**Kick-off: 150 mm tilting rotary table**

Small jobbing shops and toolrooms need to drill and mill at compound angles on the machines they already own. We will build a hand-cranked tilting rotary table with a round work face of 150 mm. Planned volume is 1,000 a year. It sells in the middle of the market, so cost matters, but not ahead of rigidity.

**Use**
- The face tilts from level to upright and locks anywhere between. Level and upright must come back without measuring.
- Rotation is continuous and can be read to half a minute of arc. The crank stays where it is let go.
- The face can be spun freely by hand for centring work, and locked without tools for straight cuts.
- Work weighs up to 40 kg level and 20 kg upright, with its centre up to 50 mm off the face. Cutting forces reach 500 N anywhere on the face, and 30 N m about its centre.
- Headroom is short on small mills: the level face may stand no more than 130 mm above the machine's table.
- One person lifts it on and off: 25 kg at most.

**What it must fit**
- Machine tables from 240 mm wide, with 14 mm T-slots and M12 bolts. Slot spacing differs from machine to machine.
- Customers' M8 clamping kits, in 10 mm T-slots to DIN 650.
- Morse taper 2 centres and arbors, DIN 228.

**Environment**
Chips, iron dust and cutting fluid, every day. Users will oil it once a shift and no more.

**Maker**
An iron foundry with its own machine shop. Its gear-cutting machine feeds only along the axis of the work, and it can't grind gear or thread flanks.

# The design

**What the cuts ask of it**

Three loads size the table. A 500 N cut at the rim tries to swing the tilt. A 30 N m torque tries to turn the face. Work standing off an upright face adds its own moment: 20 kg, 50 mm out. The height limit of 130 mm works against all three, because it leaves little depth for bearings and gears.

**Getting a 150 mm face upright under a low axis**

If the tilt axis ran under the middle of the face, it would have to be more than 75 mm high to keep the upright rim off the machine's table. Raising it to 92 mm, with the body and platter built as they are, would put the level face at 146 mm. So I set the axis 62 mm high and 30 mm in front of the platter's centre. Level, the face stands at 62 + 23 + 31 = 116 mm. Upright, the centre rises to 92 mm and the rim clears the table by 17 mm. The base is scooped to 13 mm there, and a trough lets the body's front edge swing down.

The body hangs between two cheeks on 28 mm trunnions cast in one with it. With both cheeks cast on the base, it couldn't be put in. The far cheek is therefore part of the base, and the near one is an 18 mm iron plate with four M6 screws and two dowels.

**Holding down on any machine**

Two bolts side by side would need a slot spacing that we don't know. Both M12 bolts therefore sit in one T-slot, 54 mm apart, along a groove for 14 mm tenons. The front nut is under the body and is reached with the body tilted up. Across the machine's table the base and side plate take 214 mm.

**Locking the tilt**

Each trunnion ends 0.5 mm inside its cheek. An M10 screw pulls a steel cap against the outside of the cheek and the body's shoulder against the inside. A tongue keys the cap to the trunnion, so both faces hold. The screw's thread starts behind the shoulder, so its pull doesn't stretch the trunnion.

The far corner of the face is 118 mm from the axis, so the cut gives 500 N x 0.118 m = 59 N m. With 15 kN in each screw (30 N m on the key) and friction of 0.1, the shoulders hold 15 kN x 0.1 x (16.5 + 17.8 mm) = 51 N m. The caps add about as much, but only after their tongues have taken up some 0.4 degrees of play. For heavy cuts between the end positions the shoulders must therefore hold alone. Near upright, cut, work and the table's own weight together can reach about 80 N m, and 45 N m on the key would give only 77 N m. So the lock screws are of class 12.9 and take 60 N m for such cuts: 30 kN x 0.1 x 34.3 mm = 103 N m.

Two M8 stop bolts with locknuts set level and upright, so machining scatter is adjusted out once.

**Reading half a minute**

A 40:1 worm drive moves the face 9 degrees a turn. On a 60 mm dial, half a minute would then be 0.17 mm, narrower than a 0.2 mm scribed line. At 90:1 a turn is 4 degrees. The dial carries 120 ticks of 2 minutes, and a vernier step of 20 seconds is 0.26 mm.

The lead angle is 4.8 degrees, so at a friction of 0.1 the work can't drive the worm back. A wave washer presses on the dial with 90 N. Its drag is 90 N x 0.15 x 23 mm = 0.3 N m, and still 0.2 N m at a friction of 0.1, about five times what the grip's weight can turn.

**Worm and wheel below the platter**

The worm runs in a 30 mm sleeve that reaches in under the platter's rim. A flat wheel directly below the platter would lift that sleeve into it. The wheel is therefore a cup that hangs from the platter, with its teeth 25.5 mm down and the spindle's bearing standing up inside. Worm and wheel lie inside the body, away from chips.

The wheel is bronze CuAl10, with 90 teeth of module 1.25. At 30 N m the tooth load is 30 / 0.0564 = 530 N. A throated wheel would spread it, but the shop's machine can't feed inward. The teeth run straight across and new flanks touch at points. I choose a pressure angle of 14.5 degrees so that at least two teeth share the load. The estimate is still about 970 MPa, more than new bronze flanks bear without yielding, so the pair is run in at its rated torque until the bronze beds in. The worm is 31CrMoV9, nitrided because its flanks can't be ground afterwards.

**Letting the face spin free**

A hinged worm carrier would need a pivot besides the shaft's bearing. Instead the shaft's bore lies 3 mm off the sleeve's centre. A 60 degree swing moves the worm 3.0 mm outward; the teeth overlap by 2.5 mm, so they clear by 0.5 mm. One screw stops the sleeve at both ends and sets the mesh. A T-screw locks it.

**Carrying and clamping the platter**

The iron platter lies on a ground land near its rim, which takes downward load. A hardened spindle in a 36 mm bore takes side load, and a plate below stops lift. The spindle also holds the Morse socket: the taper is 62 mm long and the platter only 31 mm thick. Three T-slots at 120 degrees take the clamping kits.

Two levers turn M8 screws, each pressing a block whose toe pulls down the lower lip of a rim groove. A hand force of 150 N at 41 mm gives about 5.5 kN in a well oiled screw, of which 2.3 kN reaches the toe. Friction at the land alone holds 2.3 kN x 0.1 x 73 mm = 17 N m a side. Shims set where each lever bites.

**How it is made at 1,000 a year**

Base and body are sand cast iron with 1 degree of draft, then machined and ground where they locate. The body's mould parts through the tilt axis, so the trunnions draw cleanly. Side plate and platter are machined from iron bar. Spindle, worm shaft, sleeve, caps, dial and handwheel are turned. The wheel is hobbed, and its cup stays below the tooth roots so that the hob can run out. The two index plates are laser cut from aluminium. Standard screws, locknuts, dowels, key, shims, wave washer and ball oilers are bought.

**Order of assembly**

1. Screw spindle and wheel to the platter, lower them into the body and adjust the retaining plate.
2. Slide worm shaft and sleeve in from the side and swing them into mesh. Fit the mesh stop and sleeve ring.
3. Add vernier collar, locknuts, wave washer, dial, handwheel and grip.
4. Fit pointer and sleeve lock. Run the gears in with the sleeve locked and reset the mesh. Fit the clamps.
5. With the tilt scale already on the near trunnion, slide the far trunnion into the base, then fit side plate, caps and lock screws. Set both stops and zero the tilt scale.

**Check against the brief**

- Face 150 mm, T-slots 10, Morse 2: met.
- Level height 130 mm: met, 116 mm.
- Table 240 mm wide, one slot: met, 214 mm. On a wider table the level grip passes over the surface. At 37 mm from the shaft it would clear it by only about 10 mm, which is tight for knuckles. It therefore sits at 22 mm, which leaves 10 + 15 = 25 mm for fingers; the wheel's face is flat there, recessed only for the washer, and cranking takes 1.7 times the force. Thick fingers fill most of the 25 mm, so it must be tried with a large hand.
- Tilt from level to upright: met, 0 to 90 degrees between the stop bolts. Repeatability at the stops: to be tested.
- Tilt lock: to be tested. With 60 N m on the key the shoulders hold 103 N m by calculation, against about 80 N m near upright. The screws' threads in the iron are to be tested at that pull of 30 kN.
- Reading to half a minute: met, 20 seconds. Backlash of 0.1 mm is 6 minutes at the wheel, so angles must be approached from one side.
- Crank stays put: met by the sum above.
- Continuous rotation and free spin: met; nothing stops the turn, and the teeth part by 0.5 mm.
- Face lock at 30 N m: 34 N m by calculation with oiled screws but only about 24 N m with dry ones, with the worm behind it; to be tested. Both figures count the land alone. The toes rub on the platter's lip with the same force, so two dry clamps hold 2 x (12 + 12) = 48 N m. Upright, the near lever has only about 40 degrees of tightening before it meets the side plate, so its shim must be changed as the clamp wears. That is more upkeep than the brief's oiling once a shift, so this point stays open: the near clamp needs a lever that lifts and re-indexes on its screw.
- Drive at 30 N m: to be tested. Point contact is the weakest spot of the drive. Since new flanks yield at 970 MPa, the pressure and wear of the bedded ones must be worked out before release; if they are too high, the wheel needs a stronger bronze.
- Work of 40 kg level and 20 kg upright: carried by land, spindle and plate; stiffness to be tested. Upright, the work and a 500 N pull at the rim load the plate with (196 N x 108 mm + 500 N x 149 mm) / 74 mm = 1.3 kN. Even on one of its four M4 screws that is 150 MPa, against 580 MPa for class 8.8.
- Mass under 25 kg: about 18 kg estimated, to be weighed.
- Oiling once a shift: four ball oilers feed journal, land, sleeve and worm, and the worm is packed with grease; wear among chips and coolant to be tested.
- Cost: not costed; the pieces must be priced at 1,000 a year before release.

design.py (build123d, millimetres) builds the pieces and their assembly, and ends with product, the parts list, where each made piece names the folder of its shop programs. Its other words: bodies: what moves as one, the first standing still; joins: how the copies of a body hold; joints: a tree, each at 0 in the pose drawn; flexible: thin and springy; stops: copies that meet at the end of a range; couples: gears, screws, belts and cables; order: each copy with the way it comes from, and how far; show: about six seconds of the product at work; carries: the load of its use; yearly: how many are made in a year; spec: the ratings, loads, sizes and flows of such a product; turn: leaves its place by turning; tolerances: datums, sizes and fits that matter, by piece. Part 1 of 2:

FILE: design.py
"""Tilting rotary table, 150 mm: worm drive 90:1 in an eccentric sleeve, Morse 2 centre, tilt from level to upright."""
from math import acos, asin, atan, cos, degrees, pi, radians, sin, tan

from build123d import *


TILT, CRANK_AT = 34, 77
LEVERS_AT = (85, 57)  # where each clamp first bites; the near lever tightens from there, 40 degrees clear of the side plate when upright
DRAFT = 1
PLAY, GRIP_FIT = 0.04, 0.02  # running and press fits, on the shaft
RELIEF_W, RELIEF_DEPTH, BREAK, FINE_BREAK = 2, 0.4, 0.5, 0.3

# Base and cheeks: origin on the floor under the tilt axis
AXIS_H, BASE_H, BASE_HALF, BASE_REAR = 62, 18, 89, 123
CHEEK_T, CHEEK_HALF, CHEEK_R, CHEEK_KNEE = 18, 42, 22.5, 19
CHEEK_OUT = BASE_HALF + CHEEK_T
CHEEK_STEP, CHEEK_STEP_Z = 3, 36
TROUGH_R, TROUGH_END, SCOOP_Z, SCOOP_FLAT, SCOOP_HALF = 52, 70, 13, 42, 60
KEYWAY_W, KEYWAY_H, TENON_YS = 14, 2.5, (-26, 75)
BOLT_SLOT_W, BOLT_SLOT_Y, BOLT_HOLE_D, BOLT_HOLE_Y, BOLT_SEAT_D, BOLT_SEAT_Z = 14, 98, 13.5, 44, 28, 15  # two M12 hold-down bolts in one T-slot
PLATE_SCREW_YS, PLATE_SCREW_Z, PLATE_CBORE, PLATE_TAP, PLATE_FOOT = (-33.5, -14.5, 14.5, 33.5), 9, 6.5, 15, 0.3
DOWEL_YS, DOWEL_D, DOWEL_L, DOWEL_SEAT = (-24, 24), 6, 20, 12  # locate the side plate
DOWEL_TIGHT_D, DOWEL_SLIP_D = 5.99, 6.03  # reamed in the base and in the side plate
STOP_AT, STOP_BOLT_L = (61, 112), 25
RIB_END, RIB_Y, RIB_TOP, RIB_BOLT_X, RIB_BOLT_Z = -30, 27, 34, -45, 26  # carries the stop bolt that sets 90 degrees
RIB_SEAT_Y, RIB_SEAT_L, RIB_SEAT_W = 40, 30, 16  # seat of its locknut, with room for a spanner
ZERO_W, ZERO_L, ZERO_SCREW_X, ZERO_SCREW_ANGLE, SHEET = 12, 24, 6.5, 20, 0.76

# Body: origin on the platter's axis, level with the tilt axis
PIVOT_Y = -30
BOTTOM, PARTING, DECK, LAND = -25, 0, 20, 23
BODY_HALF, FRONT, FRONT_HALF, FRONT_LEAN, REAR = 76.5, -75.5, 54, 8, 102
FLANGE_Y, FLANGE_TOP, FLANGE_SCOOP = 85.5, 36, 93
BOSS_Y0, BOSS_Y1, BOSS_X, BOSS_KNEE, BOSS_BEVEL = 34, 88, 88, 10, 8
RECESS_L, RECESS_W, RECESS_Z, RECESS_FLOOR = 58, 12, -3, -66
LAND_R, CAVITY_R, CAVITY_FLOOR, HUB_R, HUB_TOP = 74.5, 60.5, -13, 30, 8
OIL_RING_R, OIL_RING_W, OIL_RING_H, GUTTER_W, GUTTER_H = 67, 3.2, 1, 4.8, 2
THRUST_Z, THRUST_D = -16, 54
TRUNNION_BOSS_D, SHOULDER_X = 44, BASE_HALF - PLAY / 2
TRUNNION_D, TRUNNION_END, LOCK_THREAD_X, LOCK_BOLT_L, LOCK_TAP = 28, CHEEK_OUT - 0.5, 87, 45, 18
SCALE_X, SCALE_L, SCALE_BORE, SCALE_PLAY = 80, 8.5, 38, 0.1
CAP_D, CAP_T = 46, 10
TONGUE_D, TONGUE_W, TONGUE_L, TONGUE_PLAY = 27, 16, 4, 0.08  # keys each cap to its trunnion
CLAMP_ANGLES, CLAMP_R, PAD_W = (-45, 135), 82, 27
BLOCK_W, BLOCK_TOE, BLOCK_WAIST, BLOCK_HEEL, BLOCK_R, BLOCK_H, BLOCK_RELIEF = 25, 71, 75.5, 87, 90, 13, 0.5
CLAMP_HEAD_D, CLAMP_HEAD_H, LEVER_Z, LEVER_SEAT = 11, 11, 6, 4
CLAMP_SCREW_D, CLAMP_SCREW_L, CLAMP_HOLE_D, CLAMP_TAP, SHIM_T = 8, 27, 8.4, 16, 1
LEVER_D, LEVER_L, LEVER_STUD, BALL_D = 7.5, 37, 8, 13
POINTER_ANGLE, POINTER_R, POINTER_W, POINTER_L, POINTER_BEVEL = 35, 75.5, 11.5, 23, 2.5
POINTER_SCREWS = [(POINTER_R + 6, side * 8) for side in (-1, 1)]
OILER_AT, OILER_D, OILER_L, OILER_SEAT, OILWAY_D = (56, 60), 6, 6, 8, 3
LOCK_AT, LOCK_HEAD_D, LOCK_HEAD_H, LOCK_L, BAR_Z, BAR_D, BAR_END_D, BAR_L = (67, 64), 10, 11, 18, 6, 5, 6, 30

# Platter: origin in the middle of its underside
PLATTER_D, PLATTER_H, EDGE = 150, 31, 0.8
RIM_GROOVE_Z, RIM_GROOVE_W, RIM_GROOVE_R = 9, 6, 70
RING_RS, RING_DEPTH = (22, 35.5, 49, 62.5), 0.4
SLOTS, SLOT_W, SLOT_HEAD_W, SLOT_HEAD_H, SLOT_DEPTH, SLOT_END = 3, 10, 17, 8, 17, 27  # T-slot 10, DIN 650
FACE_OILER_R, RIM_OILER_ANGLE, RIM_OILER_Z = 22.5, 300, 23.5
TICK_W, TICK_ANGLE = 0.2, 60  # scribed vee lines; each scale lists them by length
PLATTER_TICKS = {3: [a for a in range(360) if a % 5], 4.5: range(0, 360, 5)}

# Spindle, retaining plate and worm wheel
MORSE_D, MORSE_TAPER, MORSE_L, SPINDLE_BORE = 17.78, 0.04995, 62, 15.5  # Morse taper 2, DIN 228
NOSE_D, SPINDLE_FLANGE_D, SPINDLE_FLANGE_T, SPINDLE_D, SPINDLE_L = 22, 60, 8, 36, 38.5
NOSE_L, SPINDLE_PLAY = PLATTER_H - 0.5, 0.02  # the nose ends under the work face
WHEEL_FIT = 0.04  # of the flange in the worm wheel, H6/n6
SPINDLE_SCREWS, WHEEL_SCREWS, RETAINER_SCREWS = (23.5, 3, 90), (37, 6, 30), (13, 4, 0)  # radius, count, first angle
JACK_SCREWS = (13, 4, 45)
RETAINER_D, RETAINER_T, RETAINER_BORE, RETAINER_CBORE, LIFT = 50, 8, 16, 4.4, 0.05
MODULE, TEETH, PRESSURE, BACKLASH, WORM_PITCH_D, WORM_Z = 1.25, 90, 14.5, 0.1, 15, -2.5  # at this pressure angle two teeth at least carry
WHEEL_FACE, WHEEL_WEB, CUP_D, CUP_BORE = 8, 8, 106, 96
WHEEL_D, WHEEL_L, HELIX = MODULE * (TEETH + 2), LAND - WORM_Z + WHEEL_FACE / 2, degrees(asin(MODULE / WORM_PITCH_D))
WHEEL_PITCH_D, LEAD = MODULE * TEETH / cos(radians(HELIX)), pi * MODULE / cos(radians(HELIX))
CENTRES, SHIFT = (MODULE * TEETH + WORM_PITCH_D) / 2, (TEETH - WHEEL_PITCH_D / MODULE) / 2
WORM_D, WORM_ROOT_D = WORM_PITCH_D + 2 * MODULE, WORM_PITCH_D - 2.5 * MODULE
WORM_GAP = LEAD / 2 + BACKLASH - 2.5 * MODULE * tan(radians(PRESSURE))  # at the root

# Worm drive: places along the shaft are measured from the middle of the worm
WORM_HALF, NECK_D, COLLAR_X, COLLAR_D, SLEEVE_X = 15, 11.5, 25, 20, 30
SHAFT_D, THREAD_X, THREAD_D, HUB_X, HUB_BORE, SHAFT_END = 16, 109.5, 15, 125.5, 12, 146.5
KEY_W, KEY_L, KEY_X, KEY_SEAT, KEY_RISE = 4, 10, 131.5, 2.5, 1.8  # DIN 6885 A 4 x 4
SLEEVE_D, SLEEVE_NOSE_D, THROW, SWING, END_PLAY = 30, 23, 3, 60, 0.05
STOP_X, STOP_FLAT, STOP_SLOT_W, DOG_D, ROOM_D, ROOM_END = 44, 9.4, 6.5, 5.5, 27, -19
THRUST_RIM_D, THRUST_RIM_L, THRUST_RIM_PLAY, WAIST_D, WAIST_L = 34, 4, 0.03, 29, 8
SLEEVE_Y, SLEEVE_Z = CENTRES + THROW * sin(radians(SWING / 2)), WORM_Z - THROW * cos(radians(SWING / 2))
DOG_TIP = (STOP_FLAT + DOG_D / 2 * sin(radians(SWING / 2))) / cos(radians(SWING / 2))
RING_D, RING_L, RING_BORE = 48, 6, 30.2
RING_SCREWS, RING_CBORE = (20, 4, 45), 3.2
VERNIER_X, DIAL_X, DIAL_D, VERNIER_BEVEL, GAP = 94.5, 113.5, 60, 3.5, 0.5
VERNIER_HUB_D, VERNIER_HUB_L, PIN_Z, PIN_AT, PIN_D, PIN_L, PIN_THREAD = 40, 7, 3.7, 54, 5, 36, 11
WAVE_D, WAVE_BORE, WAVE_T, WAVES, WAVE_SEAT_D, WAVE_SEAT_L = 51, 42, 0.5, 3, 52, 1.5  # preload washer for a 52 mm bearing
RIM_X, RIM_T, RIM_ROUND, HANDWHEEL_D, HUB_D = 137.5, 14, 1.5, 95, 34  # the hub stays inside the grip's threaded hole
VERNIER_L, DIAL_L, HANDWHEEL_L = DIAL_X - VERNIER_X - GAP, RIM_X - DIAL_X, RIM_X + RIM_T - HUB_X
DIAL_SCREW_Z, KNURL_L = 15, 5
WASHER_SEAT_D, WASHER_D, WASHER_T, WASHER_TOP_D = 24, 21, 4, 12
GRIP_R, GRIP_FOOT_D, GRIP_FOOT_L, GRIP_FLATS, GRIP_STUD, GRIP_L = 22, 16, 9, 14, 12, 88  # leaves 25 mm for fingers above a wide machine table
DIAL_TICKS = {3: [a for a in range(0, 360, 3) if a % 15], 6: range(0, 360, 15)}  # 2 minutes each
VERNIER_TICKS = {3: [5.5 * k for k in (-2, -1, 1, 2)], 5: [5.5 * k for k in (-3, 0, 3)]}  # 20 seconds each
TILT_TICKS = {2: [a - 45 for a in range(0, 91, 2) if a % 10], 3.5: range(-45, 46, 10)}
PLATTER_AT = 14 + (CRANK_AT - 90) / TEETH

UP, DOWN = (Align.CENTER, Align.CENTER, Align.MIN), (Align.CENTER, Align.CENTER, Align.MAX)
UNDER, ALONG_X = Rot(180, 0, 0), Location(Plane.YZ)
SIDE = Pos(BASE_HALF, 0, 0) * ALONG_X
TAP_DRILL = {2: 1.6, 3: 2.5, 4: 3.3, 5: 4.2, 6: 5, 8: 6.8, 10: 8.5}


def polar(radius, angle):
    return radius * cos(radians(angle)), radius * sin(radians(angle))


def radial(radius, angle, z):
    """A place on a round face, its z axis pointing outward."""
    return Rot(0, 0, angle) * Pos(radius, 0, z) * Rot(0, 90, 0)


def turned(points, mode=Mode.ADD):
    """Revolves an outline of (radius, z) about Z."""
    with BuildSketch(Plane.XZ) as section:
        Polygon(*points, align=None)
    return revolve(section.sketch, Axis.Z, mode=mode)


def drilled(places, d, depth, point=True):
    """Blind holes down the z axis of each place."""
    tip = [(0, -depth - d / 2 / tan(radians(59)) * point)]
    with BuildPart(mode=Mode.PRIVATE) as drill:
        with BuildSketch(Plane.XZ):
            Polygon((0, 1), *tip, (d / 2, -depth), (d / 2, 1), align=None)
        revolve(axis=Axis.Z)
    add([place * drill.part for place in places], mode=Mode.SUBTRACT)


def tapped(places, d, depth):
    """Blind threads; the tap drill goes half a diameter deeper."""
    drilled(places, TAP_DRILL[d], depth + d / 2)
    drilled(places, d, depth, point=False)


def relief(radius, z):
    """An undercut at a shoulder, from z upward."""
    root = radius - RELIEF_DEPTH
    turned([(root, z), (radius + 1, z), (radius + 1, z + RELIEF_W), (root, z + RELIEF_W)], Mode.SUBTRACT)


def engraved(ticks, radius, z, way):
    """Scale ticks that start at the edge of a rim and run up (1) or down (-1) it."""
    depth = TICK_W / 2 / tan(radians(TICK_ANGLE / 2))
    for length, angles in ticks.items():
        with BuildSketch(Plane.XY.offset(z)) as vees:
            with Locations([Rot(0, 0, a) for a in angles]):
                Polygon((radius - depth, 0), (radius + depth, -TICK_W), (radius + depth, TICK_W), align=None)
        extrude(vees.sketch, way * length, mode=Mode.SUBTRACT)


def flats(part, axis, at):
    """The flat faces that lie square to an axis at this place."""
    return part.faces().filter_by(axis).filter_by_position(axis, at - 0.01, at + 0.01)


def rims(*faces):
    return ShapeList(edge for face in faces for edge in face.outer_wire().edges())


def cheek_outline(below=0, knee=5):
    """The rounded triangle of both cheeks, in y and z."""
    rise = AXIS_H - CHEEK_KNEE
    touch = degrees(acos(CHEEK_R / (CHEEK_HALF**2 + rise**2) ** 0.5) - atan(rise / CHEEK_HALF))
    y, z = polar(CHEEK_R, touch)
    with BuildSketch(mode=Mode.PRIVATE) as outline:
        with BuildLine():
            Polyline((-y, AXIS_H + z), (-CHEEK_HALF, CHEEK_KNEE), (-CHEEK_HALF, -below), (CHEEK_HALF, -below), (CHEEK_HALF, CHEEK_KNEE), (y, AXIS_H + z))
            ThreePointArc((y, AXIS_H + z), (0, AXIS_H + CHEEK_R), (-y, AXIS_H + z))
        make_face()
        if knee:
            fillet(outline.vertices().group_by(Axis.Y)[1], knee)
    return outline.sketch


def drafted_block(x0, x1, y0, y1, z0, z1, corner=0, taper=DRAFT):
    with BuildPart(mode=Mode.PRIVATE) as block:
        with BuildSketch(Plane.XY.offset(z0)) as plan:
            Polygon((x0, y0), (x1, y0), (x1, y1), (x0, y1), align=None)
            if corner:
                fillet(plan.vertices().group_by(Axis.Y)[-1], corner)
        extrude(amount=z1 - z0, taper=taper)
    return block.part


def base_casting(stock=0):
    """The base as poured, with this much stock on the faces to be machined."""
    with BuildPart() as casting:
        add(drafted_block(-BASE_HALF, BASE_HALF + 3.5, -CHEEK_HALF, BASE_REAR, -stock, BASE_H + stock, corner=3))
        with BuildSketch(Plane.XY.offset(-stock)):
            SlotCenterPoint((0, BASE_REAR), (0, BOLT_SLOT_Y), BOLT_SLOT_W)
        extrude(amount=2 * BASE_H, taper=-2 * DRAFT, mode=Mode.SUBTRACT)
        with BuildPart(mode=Mode.SUBTRACT):  # trough that the body's front swings through
            with Locations((0, 0, AXIS_H)):
                Cylinder(TROUGH_R, 2 * CHEEK_OUT, rotation=(0, 90, 0))
            add(drafted_block(-CHEEK_OUT, TROUGH_END, -60, 60, BASE_H + 5, 5, taper=20), mode=Mode.INTERSECT)
        with BuildSketch(Plane.XZ):  # scoop for the upright platter
            flare, top = 2 * SCOOP_HALF - SCOOP_FLAT, 2 * BASE_H - SCOOP_Z
            Polygon((-SCOOP_FLAT, SCOOP_Z), (SCOOP_FLAT, SCOOP_Z), (flare, top), (-flare, top), align=None)
            fillet(vertices().group_by(Axis.Y)[0], 40)
        extrude(amount=CHEEK_HALF + 1, mode=Mode.SUBTRACT)
        with BuildPart():  # far cheek
            with BuildSketch(Plane.YZ.offset(-CHEEK_OUT - 10)):
                add(cheek_outline(stock, knee=0))
            extrude(amount=2 * CHEEK_T)
            add(drafted_block(-CHEEK_OUT - stock - 1.5, CHEEK_STEP - BASE_HALF, -CHEEK_HALF, CHEEK_HALF, -stock, 2 * AXIS_H), mode=Mode.INTERSECT)
        add(drafted_block(-BASE_HALF, RIB_END, RIB_Y, CHEEK_HALF, -stock, RIB_TOP))
    return casting.part


RIB_BOLT = Pos(RIB_BOLT_X, 0, RIB_BOLT_Z) * Rot(-90, 0, 0)


def make_base():
    with BuildPart() as base:
        add(base_casting())
        split(bisect_by=Plane.YZ.offset(BASE_HALF), keep=Keep.BOTTOM)
        split(bisect_by=Plane.YZ.offset(-CHEEK_OUT), keep=Keep.TOP)
        with Locations((-BASE_HALF, 0, CHEEK_STEP_Z)):  # face for the trunnion's shoulder
            Box(10, 2 * CHEEK_HALF, AXIS_H, align=(Align.MIN, Align.CENTER, Align.MIN), mode=Mode.SUBTRACT)
        with BuildSketch(Plane.XY.offset(BOLT_SEAT_Z)):  # seats of the hold-down nuts
            SlotCenterPoint((0, BASE_REAR), (0, BOLT_SLOT_Y), BOLT_SEAT_D)
            with Locations((0, BOLT_HOLE_Y)):
                Circle(BOLT_SEAT_D / 2)
        extrude(amount=BASE_H, mode=Mode.SUBTRACT)
        ends = rims(*flats(base, Axis.Z, 0), *flats(base, Axis.X, BASE_HALF), *flats(base, Axis.X, -CHEEK_OUT))
        cheek = rims(*flats(base, Axis.X, -BASE_HALF)).filter_by_position(Axis.Z, CHEEK_STEP_Z + 1, 2 * AXIS_H)
        rear = flats(base, Axis.Z, BASE_H).edges().filter_by_position(Axis.Y, CHEEK_HALF + 1, BASE_REAR)
        front = base.edges().filter_by_position(Axis.Y, -CHEEK_HALF, 1 - CHEEK_HALF).filter_by_position(Axis.Z, SCOOP_Z, BASE_H).filter_by_position(Axis.X, -BASE_HALF + 10, BASE_HALF)
        chamfer(ends + cheek + rear + front, BREAK)
        with BuildSketch(Plane.XY.offset(BOLT_SEAT_Z)):  # seat of the upright stop's locknut
            with Locations((RIB_BOLT_X, RIB_SEAT_Y + RIB_SEAT_W / 2)):
                SlotCenterToCenter(RIB_SEAT_L, RIB_SEAT_W)
        extrude(amount=RIB_TOP, mode=Mode.SUBTRACT)
        drilled([RIB_BOLT * Pos(0, 0, RIB_SEAT_Y)], 8, RIB_SEAT_Y - RIB_Y, point=False)
        with BuildSketch(Plane.XZ.offset(CHEEK_HALF)):  # key groove
            flank = [(KEYWAY_W / 2 + BREAK, 0), (KEYWAY_W / 2, BREAK), (KEYWAY_W / 2, KEYWAY_H)]
            Polygon(*flank, *[(-x, z) for x, z in flank[::-1]], align=None)
        extrude(amount=-CHEEK_HALF - BOLT_SLOT_Y, mode=Mode.SUBTRACT)
        drilled([Pos(-CHEEK_OUT, 0, AXIS_H) * Rot(0, -90, 0)], TRUNNION_D, CHEEK_T + 1, point=False)
        with BuildSketch():
            with Locations([(0, y) for y in TENON_YS]):  # M5 for the machine's tenons
                Circle(5 / 2)
            with Locations(STOP_AT):
                Circle(8 / 2)
            with Locations((0, BOLT_HOLE_Y)):
                Circle(BOLT_HOLE_D / 2)
        extrude(amount=BASE_H, mode=Mode.SUBTRACT)
        tapped([SIDE * Pos(y, PLATE_SCREW_Z) for y in PLATE_SCREW_YS], 6, PLATE_TAP)
        drilled([SIDE * Pos(y, PLATE_SCREW_Z) for y in DOWEL_YS], DOWEL_TIGHT_D, DOWEL_SEAT)
    return base.part


ZERO_SCREWS = [Pos(0, AXIS_H, 0) * radial(CHEEK_R, 90 + side * ZERO_SCREW_ANGLE, ZERO_SCREW_X) for side in (-1, 1)]


def make_side_plate():
    with BuildPart() as plate:
        extrude(cheek_outline(-PLATE_FOOT), CHEEK_T)
        with Locations((0, AXIS_H, CHEEK_T)):
            Hole(TRUNNION_D / 2)
        with Locations([(y, PLATE_SCREW_Z, CHEEK_T) for y in PLATE_SCREW_YS]):
            CounterBoreHole(6.6 / 2, 11 / 2, PLATE_CBORE)
        chamfer(plate.edges().group_by(Axis.Z)[-1], BREAK)
        drilled([Pos(y, PLATE_SCREW_Z) * UNDER for y in DOWEL_YS], DOWEL_SLIP_D, DOWEL_SEAT)
        tapped(ZERO_SCREWS, 2, 5)
    return plate.part


def make_zero_plate():
    """Bent round the Z axis, its middle on +X."""
    with BuildPart() as plate:
        with BuildSketch(Plane.XZ.rotated((0, 0, -degrees(ZERO_L / 2 / CHEEK_R)))):
            with Locations((CHEEK_R, 0)):
                Rectangle(SHEET, ZERO_W, align=Align.MIN)
        revolve(axis=Axis.Z, revolution_arc=degrees(ZERO_L / CHEEK_R))
        drilled([radial(CHEEK_R + SHEET, side * ZERO_SCREW_ANGLE, ZERO_SCREW_X) for side in (-1, 1)], 2.4, 2)
        with Locations((CHEEK_R + SHEET, 0, 0)):  # index line
            Box(0.6, 0.3, ZERO_W / 2, align=UP, mode=Mode.SUBTRACT)
    return plate.part


def trunnion_casting(stock):
    """Boss and journal along Z, from the middle of the body."""
    boss, journal, shoulder, end = TRUNNION_BOSS_D / 2, TRUNNION_D / 2 - PLAY / 2 + stock, SHOULDER_X + stock, TRUNNION_END + stock
    with BuildPart(mode=Mode.PRIVATE) as trunnion:
        turned([(0, BODY_HALF - 6), (boss - 5, BODY_HALF - 6), (boss, BODY_HALF - 1), (boss, shoulder), (journal, shoulder + stock / 5), (journal, end), (0, end + stock / 2)])
    return trunnion.part


TRUNNIONS = [Pos(0, PIVOT_Y, 0) * Rot(0, side * 90, 0) for side in (1, -1)]


def body_casting(stock=0):
    """The body as poured, with this much stock on the faces to be machined."""
    corner = FRONT + BODY_HALF - FRONT_HALF
    with BuildPart() as casting:
        with BuildSketch(Plane.XY.offset(PARTING)) as plan:
            half = [(FRONT_HALF, FRONT), (BODY_HALF, corner), (BODY_HALF, REAR)]
            Polygon(*half, *[(-x, y) for x, y in half[::-1]], align=None)
            fillet(plan.vertices(), 3)
        extrude(amount=FLANGE_TOP - PARTING, taper=DRAFT)
        mirror(extrude(plan.sketch, PARTING - BOTTOM + stock, taper=DRAFT, mode=Mode.PRIVATE), Plane.XY.offset(PARTING))
        with BuildPart(mode=Mode.SUBTRACT) as deck:  # all but the rear flange
            with BuildSketch(Plane.XY.offset(FLANGE_TOP + 1)):
                with Locations((0, FLANGE_Y)):
                    Rectangle(3 * BODY_HALF, 2 * REAR, align=(Align.CENTER, Align.MAX))
                Circle(FLANGE_SCOOP)
            extrude(amount=DECK - FLANGE_TOP - 1, taper=2 * DRAFT)
            fillet(deck.edges().group_by(Axis.Z)[0], 3)
        crests = casting.faces().filter_by(Plane.XY).sort_by(Axis.Z)[1:]
        fillet([e for e in crests[0].edges() if e.center().Y < FLANGE_Y - 4] + crests[1].edges(), 1.5)
        split(bisect_by=Plane((0, FRONT, PARTING), z_dir=(0, *polar(1, FRONT_LEAN))))
        with BuildPart():  # worm boss
            with BuildSketch(Plane.YZ.offset(BODY_HALF - 5)) as end:
                slope, low = tan(radians(DRAFT)), BOTTOM - stock
                flank = [((PARTING - low) * slope, low), (0, PARTING), ((BOSS_KNEE - PARTING) * slope, BOSS_KNEE), (BOSS_BEVEL, DECK)]
                Polygon(*[(BOSS_Y1 - y, z) for y, z in flank], *[(BOSS_Y0 + y, z) for y, z in flank[::-1]], align=None)
                fillet(end.vertices().sort_by(Axis.Y)[4:], 3)
            extrude(amount=2 * (BOSS_X - BODY_HALF))
            for side in (1, -1):
                split(bisect_by=Plane((BOSS_X + stock + 0.7, 0, PARTING), z_dir=(-1, 0, side * tan(radians(DRAFT)))))
        add([place * trunnion_casting(stock) for place in TRUNNIONS])
        with Locations((0, 0, DECK)):  # land, and pads for the clamps and the pointer
            Cone(LAND_R, LAND_R - (LAND + stock - DECK) / 3, LAND + stock - DECK, align=UP)
        for angle, reach, width in [(a, BLOCK_R + 1, PAD_W) for a in CLAMP_ANGLES] + [(POINTER_ANGLE, POINTER_R + POINTER_W, POINTER_L)]:
            add(drafted_block(OIL_RING_R, reach, -width / 2, width / 2, DECK - 3, LAND + stock, taper=3), rotation=(0, 0, angle))
    return casting.part


def wheel_room(top):
    """The cored room for the worm wheel, round the spindle's hub"""
    with BuildPart() as room:
        with BuildSketch(Plane.XZ) as ring:
            Polygon((0, HUB_TOP), (HUB_R, HUB_TOP), (HUB_R + 1, CAVITY_FLOOR), (CAVITY_R, CAVITY_FLOOR), (CAVITY_R + (top - CAVITY_FLOOR) / 30, top), (0, top), align=None)
            fillet([v for v in ring.vertices() if v.X > 0 and v.Y < LAND], 3)
        revolve(axis=Axis.Z)
    return room.part


CLAMPS = [Rot(0, 0, a) * Pos(CLAMP_R, 0, LAND) for a in CLAMP_ANGLES]
POINTER_HOLES = [Rot(0, 0, POINTER_ANGLE) * Pos(x, y, LAND) for x, y in POINTER_SCREWS]
SLEEVE_AXIS, WORM_AXIS = Pos(0, SLEEVE_Y, SLEEVE_Z) * ALONG_X, Pos(0, CENTRES, WORM_Z) * ALONG_X
FROM_REAR = Pos(STOP_X, 0, SLEEVE_Z) * Rot(-90, 0, 0)
RING_HOLES = [SLEEVE_AXIS * Pos(0, 0, BOSS_X) * p for p in PolarLocations(*RING_SCREWS)]
WORM_OILER = Pos(0, REAR, WORM_Z) * Rot(-90, 0, 0)  # drips onto the worm


def make_body():
    with BuildPart() as body:
        add(body_casting())
        add(wheel_room(LAND), mode=Mode.SUBTRACT)  # packed with grease
        with Locations((BOSS_X, SLEEVE_Y, 0)):  # face of the worm boss
            Box(10, REAR, REAR, align=(Align.MIN, Align.CENTER, Align.CENTER), mode=Mode.SUBTRACT)
        with Locations((0, 0, LAND)):
            Hole(SPINDLE_D / 2)
        with BuildSketch(Plane.XY.offset(LAND)):
            Circle(OIL_RING_R + OIL_RING_W / 2)
            Circle(OIL_RING_R - OIL_RING_W / 2, mode=Mode.SUBTRACT)
        extrude(amount=-OIL_RING_H, mode=Mode.SUBTRACT)
        with BuildSketch(Plane.XY.offset(HUB_TOP)):  # gutter that leads the face oiler's oil to the journal
            Circle(FACE_OILER_R + GUTTER_W / 2)
            Circle(FACE_OILER_R - GUTTER_W / 2, mode=Mode.SUBTRACT)
            Rectangle(GUTTER_W, 2 * FACE_OILER_R)
        extrude(amount=-GUTTER_H, mode=Mode.SUBTRACT)
        with Locations((0, 0, THRUST_Z)):
            Cylinder(THRUST_D / 2, 20, align=DOWN, mode=Mode.SUBTRACT)
        with BuildSketch(Plane.XZ.offset(-RECESS_FLOOR)):
            with Locations((0, RECESS_Z)):
                SlotOverall(RECESS_L, RECESS_W)
        extrude(amount=20, mode=Mode.SUBTRACT)
        with BuildPart(mode=Mode.PRIVATE) as waste:  # relief, lead-in and the slot for the cap's tongue
            journal, root = (TRUNNION_D - PLAY) / 2, (TRUNNION_D - PLAY) / 2 - RELIEF_DEPTH
            turned([(root, SHOULDER_X), (journal + 1, SHOULDER_X), (journal + 1, SHOULDER_X + RELIEF_W), (root, SHOULDER_X + RELIEF_W)])
            turned([(journal - 1, TRUNNION_END), (journal + 1, TRUNNION_END - 2), (journal + 1, TRUNNION_END)])
            with Locations((0, 0, TRUNNION_END)):
                Box(TONGUE_W, 2 * TRUNNION_D, TONGUE_L, align=DOWN)
        add([place * waste.part for place in TRUNNIONS], mode=Mode.SUBTRACT)
        drilled([place * Pos(0, 0, TRUNNION_END) for place in TRUNNIONS], 11, TRUNNION_END - LOCK_THREAD_X, point=False)
        tapped([place * Pos(0, 0, LOCK_THREAD_X) for place in TRUNNIONS], 10, LOCK_TAP)  # behind the shoulder, so that the locks put no tension on the journals
        with BuildSketch(Plane(TRUNNIONS[0]).offset(SCALE_X)):  # seat of the tilt scale
            Circle(TRUNNION_BOSS_D / 2 + 1)
            Circle((SCALE_BORE - SCALE_PLAY) / 2, mode=Mode.SUBTRACT)
        extrude(amount=BASE_HALF - SCALE_X, mode=Mode.SUBTRACT)
        bosses = rims(*flats(body, Axis.X, BOSS_X), *flats(body, Axis.X, SCALE_X), *flats(body, Axis.X, -SHOULDER_X))
        recess = body.edges().filter_by_position(Axis.Y, FRONT, FRONT + 2).filter_by_position(Axis.Z, RECESS_Z - RECESS_W, RECESS_Z + RECESS_W).filter_by_position(Axis.X, -RECESS_L / 2, RECESS_L / 2)
        chamfer(flats(body, Axis.Z, BOTTOM).edges() + rims(flats(body, Axis.Z, LAND).sort_by(SortBy.AREA)[-1]) + bosses + recess, BREAK)
        mouth = [SLEEVE_AXIS * Pos(0, 0, BOSS_X)]
        drilled(mouth, ROOM_D, BOSS_X - ROOM_END, point=False)
        drilled(mouth, SLEEVE_D, BOSS_X - SLEEVE_X + 2, point=False)
        drilled(mouth, THRUST_RIM_D + GAP, THRUST_RIM_L, point=False)
        tapped(RING_HOLES, 3, 9)
        drilled([WORM_OILER], OILER_D, OILER_SEAT)
        drilled([WORM_OILER], OILWAY_D, REAR - SLEEVE_Y)
        drilled([FROM_REAR * Pos(0, 0, REAR)], 8, REAR - SLEEVE_Y - 10, point=False)
        drilled([Pos(*LOCK_AT, DECK)], 6, DECK - SLEEVE_Z, point=False)
        drilled([Pos(*OILER_AT, DECK)], OILER_D, DECK - SLEEVE_Z, point=False)
        tapped(CLAMPS, CLAMP_SCREW_D, CLAMP_TAP)
        tapped(POINTER_HOLES, 2, 5)
    return body.part


SCALE_SCREW = radial(CHEEK_R, -90, SCALE_L / 2)


def make_tilt_scale():
    """A ring on the near trunnion, turned to zero and held by a set screw."""
    with BuildPart() as ring:
        Cylinder(CHEEK_R, SCALE_L, align=UP)
        Hole(SCALE_BORE / 2)
        drilled([SCALE_SCREW], 4, CHEEK_R / 2, point=False)
        engraved(TILT_TICKS, CHEEK_R, SCALE_L, -1)
    return ring.part


def make_cap():
    """Its clamping face is z = 0."""
    with BuildPart() as cap:
        Cylinder(CAP_D / 2, CAP_T, align=UP)
        chamfer(cap.edges().sort_by(Axis.Z)[-1], 1)
        with BuildSketch():
            Circle(TONGUE_D / 2)
            Rectangle(TONGUE_W - TONGUE_PLAY, TONGUE_D + 1, mode=Mode.INTERSECT)
        extrude(amount=-TONGUE_L)
        Hole(10.5 / 2)
    return cap.part


def slot_mouth(width):
    """How far out the flanks of a T-slot run before their broken edges."""
    return ((PLATTER_D / 2) ** 2 - (width / 2) ** 2) ** 0.5 - FINE_BREAK


def make_platter():
    r = PLATTER_D / 2
    with BuildPart() as platter:
        turned([(NOSE_D / 2, BREAK), (NOSE_D / 2 + BREAK, 0), (r, 0), (r, RIM_GROOVE_Z), (RIM_GROOVE_R, RIM_GROOVE_Z), (RIM_GROOVE_R, RIM_GROOVE_Z + RIM_GROOVE_W),
                (r, RIM_GROOVE_Z + RIM_GROOVE_W), (r, PLATTER_H - EDGE), (r - EDGE, PLATTER_H), (NOSE_D / 2, PLATTER_H)])
        lips = platter.edges().filter_by(GeomType.CIRCLE).group_by(SortBy.RADIUS)
        chamfer(lips[-1].sort_by(Axis.Z)[:3] + lips[0].sort_by(Axis.Z)[-1:], FINE_BREAK)
        for ring in RING_RS:  # centring rings
            turned([(ring, PLATTER_H - RING_DEPTH), (ring + RING_DEPTH, PLATTER_H), (ring - RING_DEPTH, PLATTER_H)], Mode.SUBTRACT)
        floor = PLATTER_H - SLOT_DEPTH
        for width, z, height, taper in ((SLOT_HEAD_W, floor, SLOT_HEAD_H, 0), (SLOT_W, floor, SLOT_DEPTH, 0), (SLOT_W + 2 * EDGE, PLATTER_H, -EDGE, 45)):
            with BuildSketch(Plane.XY.offset(z)):
                with PolarLocations(r, SLOTS):
                    SlotCenterToCenter(2 * (r - SLOT_END), width)
            extrude(amount=height, taper=taper, mode=Mode.SUBTRACT)
        for width, height in ((SLOT_HEAD_W, SLOT_HEAD_H), (SLOT_W, SLOT_DEPTH)):
            with BuildSketch(Plane.XY.offset(floor)):
                with PolarLocations(slot_mouth(width) + width / 2, SLOTS):
                    RegularPolygon(width, 4)
            extrude(amount=height, mode=Mode.SUBTRACT)
        tapped([p * UNDER for screws in (SPINDLE_SCREWS, WHEEL_SCREWS) for p in PolarLocations(*screws)], 5, 10)
        drilled([FACE_OILER, RIM_OILER], OILER_D, OILER_SEAT)
        drilled([FACE_OILER], OILWAY_D, PLATTER_H)
        drilled([Pos(*polar(OIL_RING_R, RIM_OILER_ANGLE)) * UNDER], OILWAY_D, RIM_OILER_Z)
        engraved(PLATTER_TICKS, r, 0, 1)
    return platter.part


FACE_OILER, RIM_OILER = Pos(-FACE_OILER_R, 0, PLATTER_H), radial(PLATTER_D / 2, RIM_OILER_ANGLE, RIM_OILER_Z)


def make_spindle():
    """Its flange lies under the platter at z = 0, and centres the worm wheel by a light press fit."""
    nose, journal, flange = (NOSE_D - SPINDLE_PLAY) / 2, (SPINDLE_D - SPINDLE_PLAY) / 2, (SPINDLE_FLANGE_D + WHEEL_FIT) / 2
    with BuildPart() as spindle:
        turned([(SPINDLE_BORE / 2, -SPINDLE_L), (journal - 1, -SPINDLE_L), (journal, 1 - SPINDLE_L), (journal, -SPINDLE_FLANGE_T),
                (flange, -SPINDLE_FLANGE_T), (flange, 0), (nose, 0), (nose, NOSE_L), (MORSE_D / 2 + 0.5, NOSE_L),
                ((MORSE_D - 0.5 * MORSE_TAPER) / 2, NOSE_L - 0.5), ((MORSE_D - MORSE_L * MORSE_TAPER) / 2, NOSE_L - MORSE_L), (SPINDLE_BORE / 2, NOSE_L - MORSE_L)])
        relief(nose, 0)
        relief(journal, -SPINDLE_FLANGE_T - RELIEF_W)
        with PolarLocations(*SPINDLE_SCREWS):
            Hole(5.5 / 2, SPINDLE_FLANGE_T + 1)
        with Locations((-FACE_OILER_R, 0)):
            Hole(OILWAY_D / 2, SPINDLE_FLANGE_T + 1)
        tapped([p * Pos(0, 0, -SPINDLE_L) * UNDER for p in PolarLocations(*RETAINER_SCREWS)], 4, 8)
    return spindle.part


def make_retainer():
    """Its thrust face is z = 0; the screws come from +z."""
    with BuildPart() as plate:
        Cylinder(RETAINER_D / 2, RETAINER_T, align=UP)
        chamfer(plate.edges().sort_by(Axis.Z)[-1], BREAK)
        with Locations((0, 0, RETAINER_T)):
            Hole(RETAINER_BORE / 2)
            with PolarLocations(*RETAINER_SCREWS):
                CounterBoreHole(4.5 / 2, 7.5 / 2, RETAINER_CBORE)
            with PolarLocations(*JACK_SCREWS):
                Hole(4 / 2)
    return plate.part


def tooth_gap():
    """The involute gap on +X, in the wheel's plane."""
    pressure = atan(tan(radians(PRESSURE)) / cos(radians(HELIX)))
    half = (pi / 2 - 2 * SHIFT * tan(radians(PRESSURE))) / TEETH - tan(pressure) + pressure
    flank = []
    for radius in [WHEEL_D / 2 + MODULE * k for k in (-2.25, -2, -1.5, -0.75, 0.25)]:
        roll = acos(WHEEL_PITCH_D / 2 * cos(pressure) / radius)
        flank.append(polar(radius, degrees(half + tan(roll) - roll)))
    with BuildSketch(mode=Mode.PRIVATE) as gap:
        with BuildLine():
            left, right = Spline(flank), Spline([(x, -y) for x, y in flank])
            for end in (0, 1):
                Line(left @ end, right @ end)
        make_face()
    return gap.sketch


def make_worm_wheel():
    """A cup that hangs under the platter from z = 0. Its right-hand teeth are hobbed straight across, without a throat"""
    twist = degrees(WHEEL_FACE * tan(radians(HELIX)) / WHEEL_PITCH_D)
    gap = loft([Pos(0, 0, side * WHEEL_FACE / 2) * Rot(0, 0, side * twist) * tooth_gap() for side in (-1, 1)])
    with BuildPart() as wheel:
        with Locations((0, 0, WORM_Z - LAND)):
            Cylinder(WHEEL_D / 2, WHEEL_FACE)
            with PolarLocations(0, TEETH, 180 / TEETH):
                add(gap, mode=Mode.SUBTRACT)
        Cylinder(CUP_D / 2, WHEEL_L - WHEEL_FACE, align=DOWN)
        CounterSinkHole(SPINDLE_FLANGE_D / 2, SPINDLE_FLANGE_D / 2 + BREAK, counter_sink_angle=90)
        with Locations((0, 0, -WHEEL_WEB)):
            Cylinder(CUP_BORE / 2, WHEEL_L, align=DOWN, mode=Mode.SUBTRACT)
        with PolarLocations(*WHEEL_SCREWS):
            Hole(5.5 / 2)
    return wheel.part


def make_worm_shaft():
    journal, seat = (SHAFT_D - PLAY) / 2, (HUB_BORE - PLAY / 2) / 2
    root, flare = WORM_ROOT_D / 2, WORM_GAP / 2 + 3 * tan(radians(PRESSURE))
    with BuildSketch(Plane.YZ) as gap:
        Polygon((root, -WORM_GAP / 2), (root + 3, -flare), (root + 3, flare), (root, WORM_GAP / 2), align=None)
    one_turn = sweep(gap.sketch, Rot(0, 0, 90) * Helix(LEAD, LEAD, root), is_frenet=True)
    with BuildPart() as shaft:
        Cylinder(WORM_D / 2, 2 * WORM_HALF)
        for k in range(-5, 5):
            add(Pos(0, 0, k * LEAD) * one_turn, mode=Mode.SUBTRACT)
        turned([(0, WORM_HALF), (NECK_D / 2, WORM_HALF), (NECK_D / 2, COLLAR_X), (COLLAR_D / 2, COLLAR_X), (COLLAR_D / 2, SLEEVE_X), (journal, SLEEVE_X),
                (journal, THREAD_X - BREAK), (THREAD_D / 2, THREAD_X), (THREAD_D / 2 - 0.8, THREAD_X), (THREAD_D / 2 - 0.8, THREAD_X + 3), (THREAD_D / 2, THREAD_X + 3),
                (THREAD_D / 2, HUB_X - 0.6), (THREAD_D / 2 - 0.6, HUB_X), (seat, HUB_X), (seat, SHAFT_END - 0.5), (seat - 0.5, SHAFT_END), (0, SHAFT_END)])
        relief(journal, SLEEVE_X)
        relief(seat, HUB_X)
        with BuildSketch(Plane.YZ.offset(HUB_BORE / 2 - KEY_SEAT)):
            with Locations((0, KEY_X)):
                SlotOverall(KEY_L, KEY_W, rotation=90)
        extrude(amount=KEY_W, mode=Mode.SUBTRACT)
        tapped([Pos(0, 0, SHAFT_END)], 6, 9)
    return shaft.part


def make_sleeve():
    """Z is the axis that it swings about; bore and nose lie toward +Y."""
    outer, x = (SLEEVE_D - PLAY) / 2, OILER_AT[0]
    with BuildPart() as sleeve:
        turned([(0, SLEEVE_X), (outer - 1, SLEEVE_X), (outer, SLEEVE_X + 1), (outer, x - 1.5), (outer - 1, x - 1.5), (outer - 1, x + 1.5), (outer, x + 1.5),
                (outer, VERNIER_X), (0, VERNIER_X)])
        with Locations((0, 0, BOSS_X - THRUST_RIM_L)):  # takes the worm's thrust to the body one way and to the sleeve ring the other
            Cylinder(THRUST_RIM_D / 2, THRUST_RIM_L - THRUST_RIM_PLAY, align=UP)
        with BuildSketch(Plane.XY.offset(LOCK_AT[0])):  # waist for the lock screw's tip
            Circle(SLEEVE_D / 2)
            Circle(WAIST_D / 2, mode=Mode.SUBTRACT)
        extrude(amount=WAIST_L / 2, both=True, mode=Mode.SUBTRACT)
        with Locations((0, THROW, DIAL_X)):
            Cylinder((SLEEVE_NOSE_D - PLAY) / 2, DIAL_X - VERNIER_X, align=DOWN)
            Hole(SHAFT_D / 2)
        with Locations((STOP_FLAT, 0, STOP_X)):  # its floor meets the stop screw at both ends of the swing
            Box(SLEEVE_D, SLEEVE_D, STOP_SLOT_W, align=(Align.MIN, Align.CENTER, Align.CENTER), mode=Mode.SUBTRACT)
        drilled([radial(outer, 90, x)], 2, outer - THROW, point=False)
    return sleeve.part


def make_sleeve_ring():
    """Screwed to the worm boss at z = 0."""
    with BuildPart() as ring:
        Cylinder(RING_D / 2, RING_L, align=UP)
        chamfer(ring.edges().sort_by(Axis.Z)[-1], BREAK)
        with Locations((0, 0, RING_L)):
            Hole(RING_BORE / 2)
            with PolarLocations(*RING_SCREWS):
                CounterBoreHole(3.4 / 2, 6 / 2, RING_CBORE)
    return ring.part


def make_lever_pin():
    """Threaded M5 at z = 0, where it bears on the sleeve."""
    r = PIN_D / 2
    with BuildPart() as pin:
        turned([(0, 0), (r - 0.6, 0), (r, 0.6), (r, PIN_L - 1), (0.5, PIN_L), (0, PIN_L)])
    return pin.part


def make_vernier():
    """Its hub carries the lever pin; the wave washer lies in its scale face."""
    r, bore, seat = DIAL_D / 2, SLEEVE_NOSE_D / 2, VERNIER_L - WAVE_SEAT_L
    with BuildPart() as collar:
        turned([(bore, BREAK), (bore + BREAK, 0), (VERNIER_HUB_D / 2, 0), (VERNIER_HUB_D / 2, VERNIER_HUB_L), (r - VERNIER_BEVEL, VERNIER_HUB_L),
                (r, VERNIER_HUB_L + VERNIER_BEVEL), (r, VERNIER_L), (WAVE_SEAT_D / 2, VERNIER_L), (WAVE_SEAT_D / 2, seat), (bore, seat)])
        chamfer(collar.edges().group_by(Axis.Z)[-1] + rims(*flats(collar, Axis.Z, 0)), FINE_BREAK)
        drilled([PIN_HOLE, VERNIER_SCREW], 5, VERNIER_HUB_D / 3, point=False)
        engraved(VERNIER_TICKS, r, VERNIER_L, -1)
    return collar.part


PIN_HOLE = radial(VERNIER_HUB_D / 2, PIN_AT - 90, PIN_Z)
VERNIER_SCREW, DIAL_SCREW = Rot(0, 0, 180) * PIN_HOLE, radial(DIAL_D / 2, 180, DIAL_SCREW_Z)


def make_dial():
    with BuildPart() as dial:
        Cylinder(DIAL_D / 2, DIAL_L, align=UP)
        Hole(HUB_D / 2)
        chamfer(dial.edges().group_by(Axis.Z)[-1], BREAK)
        chamfer(rims(*flats(dial, Axis.Z, 0)), FINE_BREAK)
        drilled([DIAL_SCREW], 5, DIAL_D / 3, point=False)
        engraved(DIAL_TICKS, DIAL_D / 2, 0, 1)
    return dial.part


def make_handwheel():
    back, seat = HANDWHEEL_L - RIM_T, HANDWHEEL_L - WASHER_T
    hub, rim = (HUB_D - PLAY) / 2, HANDWHEEL_D / 2
    with BuildPart() as wheel:
        with BuildSketch(Plane.XZ) as section:
            Polygon((HUB_BORE / 2, 0), (hub - BREAK, 0), (hub, BREAK), (hub, back), (rim - BREAK, back), (rim, back + BREAK), (rim, HANDWHEEL_L), (WASHER_SEAT_D / 2, HANDWHEEL_L),
                    (WASHER_SEAT_D / 2, seat), (HUB_BORE / 2, seat), align=None)
            fillet(section.vertices().sort_by_distance((rim, HANDWHEEL_L))[0], RIM_ROUND)
            chamfer(section.vertices().sort_by_distance((WASHER_SEAT_D / 2, HANDWHEEL_L))[0], BREAK)
        revolve(axis=Axis.Z)
        Box(HUB_BORE / 2 + KEY_RISE, KEY_W, HANDWHEEL_L, align=(Align.MIN, Align.CENTER, Align.MIN), mode=Mode.SUBTRACT)
        with Locations((GRIP_R, 0, HANDWHEEL_L)):
            Hole(8 / 2)
    return wheel.part


def make_washer():
    with BuildPart() as washer:
        turned([(3.3, 0), (WASHER_D / 2, 0), (WASHER_D / 2, 1.5), (WASHER_TOP_D / 2, WASHER_T), (3.3, WASHER_T)])
    return washer.part


def grip_curve():
    """Radius and z of the grip, from its foot to its tip."""
    foot = GRIP_FOOT_D / 2
    with BuildLine(mode=Mode.PRIVATE) as curve:
        Line((foot, 0), (foot, GRIP_FOOT_L + 3))
        neck = RadiusArc((foot, GRIP_FOOT_L + 3), (9, 35), 40)
        belly = TangentArc(neck @ 1, (2.5, GRIP_L - 1.5), tangent=neck % 1)
        TangentArc(belly @ 1, (0, GRIP_L), tangent=belly % 1)
    return curve.wire()


def stud(d, length, relief):
    """Outline of a threaded end below z = 0, with its relief."""
    return [(0, -length), (d / 2 - d / 8, -length), (d / 2, d / 8 - length), (d / 2, -relief), (0.38 * d, -relief), (0.38 * d, 0)]


def make_grip():
    with BuildPart() as grip:
        with BuildSketch(Plane.XZ):
            with BuildLine():
                Polyline((0, GRIP_L), *stud(8, GRIP_STUD, 2), (GRIP_FOOT_D / 2, 0))
                add(grip_curve())
            make_face()
        revolve(axis=Axis.Z)
        with PolarLocations(GRIP_FLATS / 2, 2):
            Box(5, GRIP_FOOT_D, GRIP_FOOT_L, align=(Align.MIN, Align.CENTER, Align.MIN), mode=Mode.SUBTRACT)
    return grip.part


def make_clamp_block():
    """Cut about the platter's axis; its heel stands on z = 0."""
    with BuildPart() as block:
        turned([(BLOCK_TOE, RIM_GROOVE_Z), (BLOCK_WAIST, RIM_GROOVE_Z), (BLOCK_WAIST, BLOCK_RELIEF), (BLOCK_HEEL, BLOCK_RELIEF), (BLOCK_HEEL, 0),
                (BLOCK_R, 0), (BLOCK_R, BLOCK_H - EDGE), (BLOCK_R - EDGE, BLOCK_H), (BLOCK_TOE, BLOCK_H)])
        Box(BLOCK_R + 1, BLOCK_W, BLOCK_H, align=(Align.MIN, Align.CENTER, Align.MIN), mode=Mode.INTERSECT)
        with Locations((CLAMP_R, 0, BLOCK_H)):
            Hole(CLAMP_HOLE_D / 2)
    return block.part


def headed_screw(d, head_d, head_h, length):
    turned([*stud(d, length, 2), (head_d / 2, 0), (head_d / 2, head_h - EDGE), (head_d / 2 - EDGE, head_h), (0, head_h)])


def make_clamp_screw():
    with BuildPart() as screw:
        headed_screw(CLAMP_SCREW_D, CLAMP_HEAD_D, CLAMP_HEAD_H, CLAMP_SCREW_L)
        drilled([radial(CLAMP_HEAD_D / 2, 0, LEVER_Z)], LEVER_D, CLAMP_HEAD_D / 2 - LEVER_SEAT, point=False)
        drilled([radial(CLAMP_HEAD_D / 2, 0, LEVER_Z)], 5, CLAMP_HEAD_D, point=False)
    return screw.part


def make_clamp_lever():
    with BuildPart() as lever:
        turned([*stud(5, LEVER_STUD, 1.5), (LEVER_D / 2 - 0.1, 0), (LEVER_D / 2 - 0.1, LEVER_L), (0, LEVER_L)])
        with Locations((0, 0, LEVER_L)):
            Sphere(BALL_D / 2)
    return lever.part


def make_lock_screw():
    with BuildPart() as screw:
        headed_screw(6, LOCK_HEAD_D, LOCK_HEAD_H, LOCK_L)
        drilled([radial(LOCK_HEAD_D / 2, 0, BAR_Z)], BAR_D, LOCK_HEAD_D, point=False)
    return screw.part


def make_lock_bar():
    """Knurled where it is pressed into the screw's head."""
    r, end, half = (BAR_D + GRIP_FIT) / 2, BAR_END_D / 2, BAR_L / 2
    with BuildPart() as bar:
        turned([(0, -half), (r - 1.2, -half), (r - 0.2, 1 - half), (r, -LOCK_HEAD_D / 2), (r, LOCK_HEAD_D / 2), (end, half - 0.5), (end - 0.5, half), (0, half)])
    return bar.part


def make_pointer():
    """Cut about the platter's axis."""
    with BuildPart() as pointer:
        with BuildSketch() as blank:
            with Locations((POINTER_R + POINTER_W, 0)):
                Rectangle(POINTER_W + 2, POINTER_L, align=(Align.MAX, Align.CENTER))
            chamfer(blank.vertices().group_by(Axis.X)[-1], POINTER_BEVEL)
            Circle(POINTER_R, mode=Mode.SUBTRACT)
            with Locations(POINTER_SCREWS):
                Circle(2.4 / 2, mode=Mode.SUBTRACT)
        extrude(amount=SHEET)
        with Locations((POINTER_R, 0, SHEET)):  # index line
            Box(POINTER_W, 0.3, 0.6, mode=Mode.SUBTRACT)
    return pointer.part


# Bought parts
def socket(z, flats, depth):
    with BuildSketch(Plane.XY.offset(z)) as hexagon:
        RegularPolygon(flats / 2, 6, major_radius=False)
    extrude(hexagon.sketch, -depth, mode=Mode.SUBTRACT)


def shank(d, length):
    return [(0, -length), (0.4 * d, -length), (d / 2, d / 10 - length), (d / 2, 0)]


def make_cap_screw(d, length):
    head, key = {3: (5.5, 2.5), 4: (7, 3), 5: (8.5, 4), 6: (10, 5), 10: (16, 8)}[d]
    with BuildPart() as screw:
        turned([*shank(d, length), (head / 2, 0), (head / 2, 0.9 * d), (head / 2 - d / 10, d), (0, d)])
        socket(d, key, 0.55 * d)
    return screw.part

def make_set_screw(d, length, dog=0):
    tip = [(0, -length), (DOG_D / 2, -length), (DOG_D / 2, dog - length), (d / 2, dog + 1 - length), (d / 2, 0)] if dog else shank(d, length)
    with BuildPart() as screw:
        turned([*tip, (0, 0)])
        socket(0, d / 2, d / 2)
    return screw.part


def make_pan_screw():
    with BuildPart() as screw:
        turned([*shank(2, 4), (2, 0), (2, 0.7), (1.2, 1.6), (0, 1.6)])
        with Locations((0, 0, 1.6)):
            for size in ((2, 0.5), (0.5, 2)):
                Box(*size, 0.9, align=DOWN, mode=Mode.SUBTRACT)
    return screw.part


def hexagon(height):
    with BuildSketch() as outline:
        RegularPolygon(13 / 2, 6, major_radius=False)
    extrude(outline.sketch, height)
    turned([(0, 0), (6.4, 0), (7.6, 0.8), (7.6, height - 0.8), (6.4, height), (0, height)], Mode.INTERSECT)


def make_stop_bolt():
    with BuildPart() as bolt:
        hexagon(5.3)
        turned([*shank(8, STOP_BOLT_L), (0, 0)])
    return bolt.part


def make_stop_nut():
    with BuildPart() as nut:
        hexagon(6.8)
        Hole(8 / 2)
    return nut.part


def make_shaft_nut():
    with BuildPart() as nut:
        turned([(THREAD_D / 2, 0), (10.5, 0), (12.5, 1), (12.5, 5), (THREAD_D / 2, 5)])
        with PolarLocations(12.5, 4):
            Box(4, 4, 10, mode=Mode.SUBTRACT)
    return nut.part


def make_key():
    with BuildPart() as key:
        with BuildSketch(Plane.YZ):
            SlotOverall(KEY_L, KEY_W, rotation=90)
        extrude(amount=KEY_W)
    return key.part


def make_dowel():
    with BuildPart() as pin:
        Cylinder(DOWEL_D / 2, DOWEL_L, align=UP)
        chamfer(pin.edges().filter_by(GeomType.CIRCLE), DOWEL_D / 10)
    return pin.part


def make_shim():
    """Chosen at assembly, and again after wear, to set where its clamp bites: each 0.05 thicker is 14 degrees earlier."""
    with BuildPart() as shim:
        Cylinder(CLAMP_HEAD_D / 2, SHIM_T, align=UP)
        Hole(CLAMP_SCREW_D / 2 + 0.05)
    return shim.part


def make_wave_washer():
    """Its 90 N seats the shaft's collar and drags 0.3 N m, against 0.04 N m from the grip's weight."""
    rise = WAVE_SEAT_L + GAP + 0.2 - WAVE_T
    rims = [Edge.make_spline([(*polar(d / 2, a), rise * (1 - cos(radians(WAVES * a))) / 2) for a in range(0, 360, 10)], periodic=True) for d in (WAVE_BORE, WAVE_D)]
    return Solid.extrude(Face.make_surface_from_curves(*rims), (0, 0, WAVE_T))


def make_oiler():
    with BuildPart() as oiler:
        turned([(0, -OILER_L), (OILER_D / 2 - 0.3, -OILER_L), (OILER_D / 2 + 0.01, 1 - OILER_L), (OILER_D / 2 + 0.01, -0.3), (OILER_D / 2 - 0.3, 0), (1.9, 0), (1.2, -0.8), (0, -0.8)])
        with Locations((0, 0, -1.6)):
            Sphere(1.5)
    return oiler.part


# Where the groups lie
CRADLE = Pos(0, 0, AXIS_H) * Rot(TILT, 0, 0) * Pos(0, -PIVOT_Y, 0)
TABLE = CRADLE * Pos(0, 0, LAND) * Rot(0, 0, PLATTER_AT)
RETAINER = TABLE * Pos(0, 0, THRUST_Z - LAND - LIFT) * UNDER
SHAFT = CRADLE * WORM_AXIS
CRANK = SHAFT * Rot(0, 0, CRANK_AT)
RING = CRADLE * SLEEVE_AXIS * Pos(0, 0, BOSS_X)
VERNIER = SHAFT * Pos(0, 0, VERNIER_X) * Rot(0, 0, 90)
ON_NOSE = Pos(0, 0, (SLEEVE_NOSE_D - PLAY - VERNIER_HUB_D) / 2)
SCALE = CRADLE * Pos(SCALE_X, PIVOT_Y, 0) * ALONG_X * Rot(0, 0, 45)
CAPS = [CRADLE * trunnion * Pos(0, 0, CHEEK_OUT) for trunnion in TRUNNIONS]
CLAMP_HEADS = [CRADLE * clamp * Pos(0, 0, BLOCK_H + SHIM_T) * Rot(0, 0, a) for clamp, a in zip(CLAMPS, LEVERS_AT)]
LOCK = CRADLE * Pos(*LOCK_AT, SLEEVE_Z + WAIST_D / 2 + LOCK_L) * Rot(0, 0, 82)
MESH_STOP = CRADLE * FROM_REAR * Pos(0, 0, SLEEVE_Y + DOG_TIP + 16)

if __name__ == "__main__":
    cap, lock_bolt, oiler, pan_screw, shaft_nut = make_cap(), make_cap_screw(10, LOCK_BOLT_L), make_oiler(), make_pan_screw(), make_shaft_nut()
    block, clamp_screw, clamp_lever, shim, dowel = make_clamp_block(), make_clamp_screw(), make_clamp_lever(), make_shim(), make_dowel()
    m6, m5, m4, m3 = make_cap_screw(6, 25), make_cap_screw(5, 16), make_cap_screw(4, 10), make_cap_screw(3, 10)
    jack_screw, set_screw = make_set_screw(4, 8), make_set_screw(5, 8)
    assembly = Compound(children=[
        Location() * make_base(),  # Base-1
        SIDE * make_side_plate(),  # Side plate-1
        *[SIDE * Pos(y, PLATE_SCREW_Z, CHEEK_T - PLATE_CBORE) * m6 for y in PLATE_SCREW_YS],  # Plate screw
        *[SIDE * Pos(y, PLATE_SCREW_Z, -DOWEL_L / 2) * dowel for y in DOWEL_YS],  # Dowel
        SIDE * Pos(0, AXIS_H, 0) * Rot(0, 0, 90) * make_zero_plate(),  # Zero plate-1
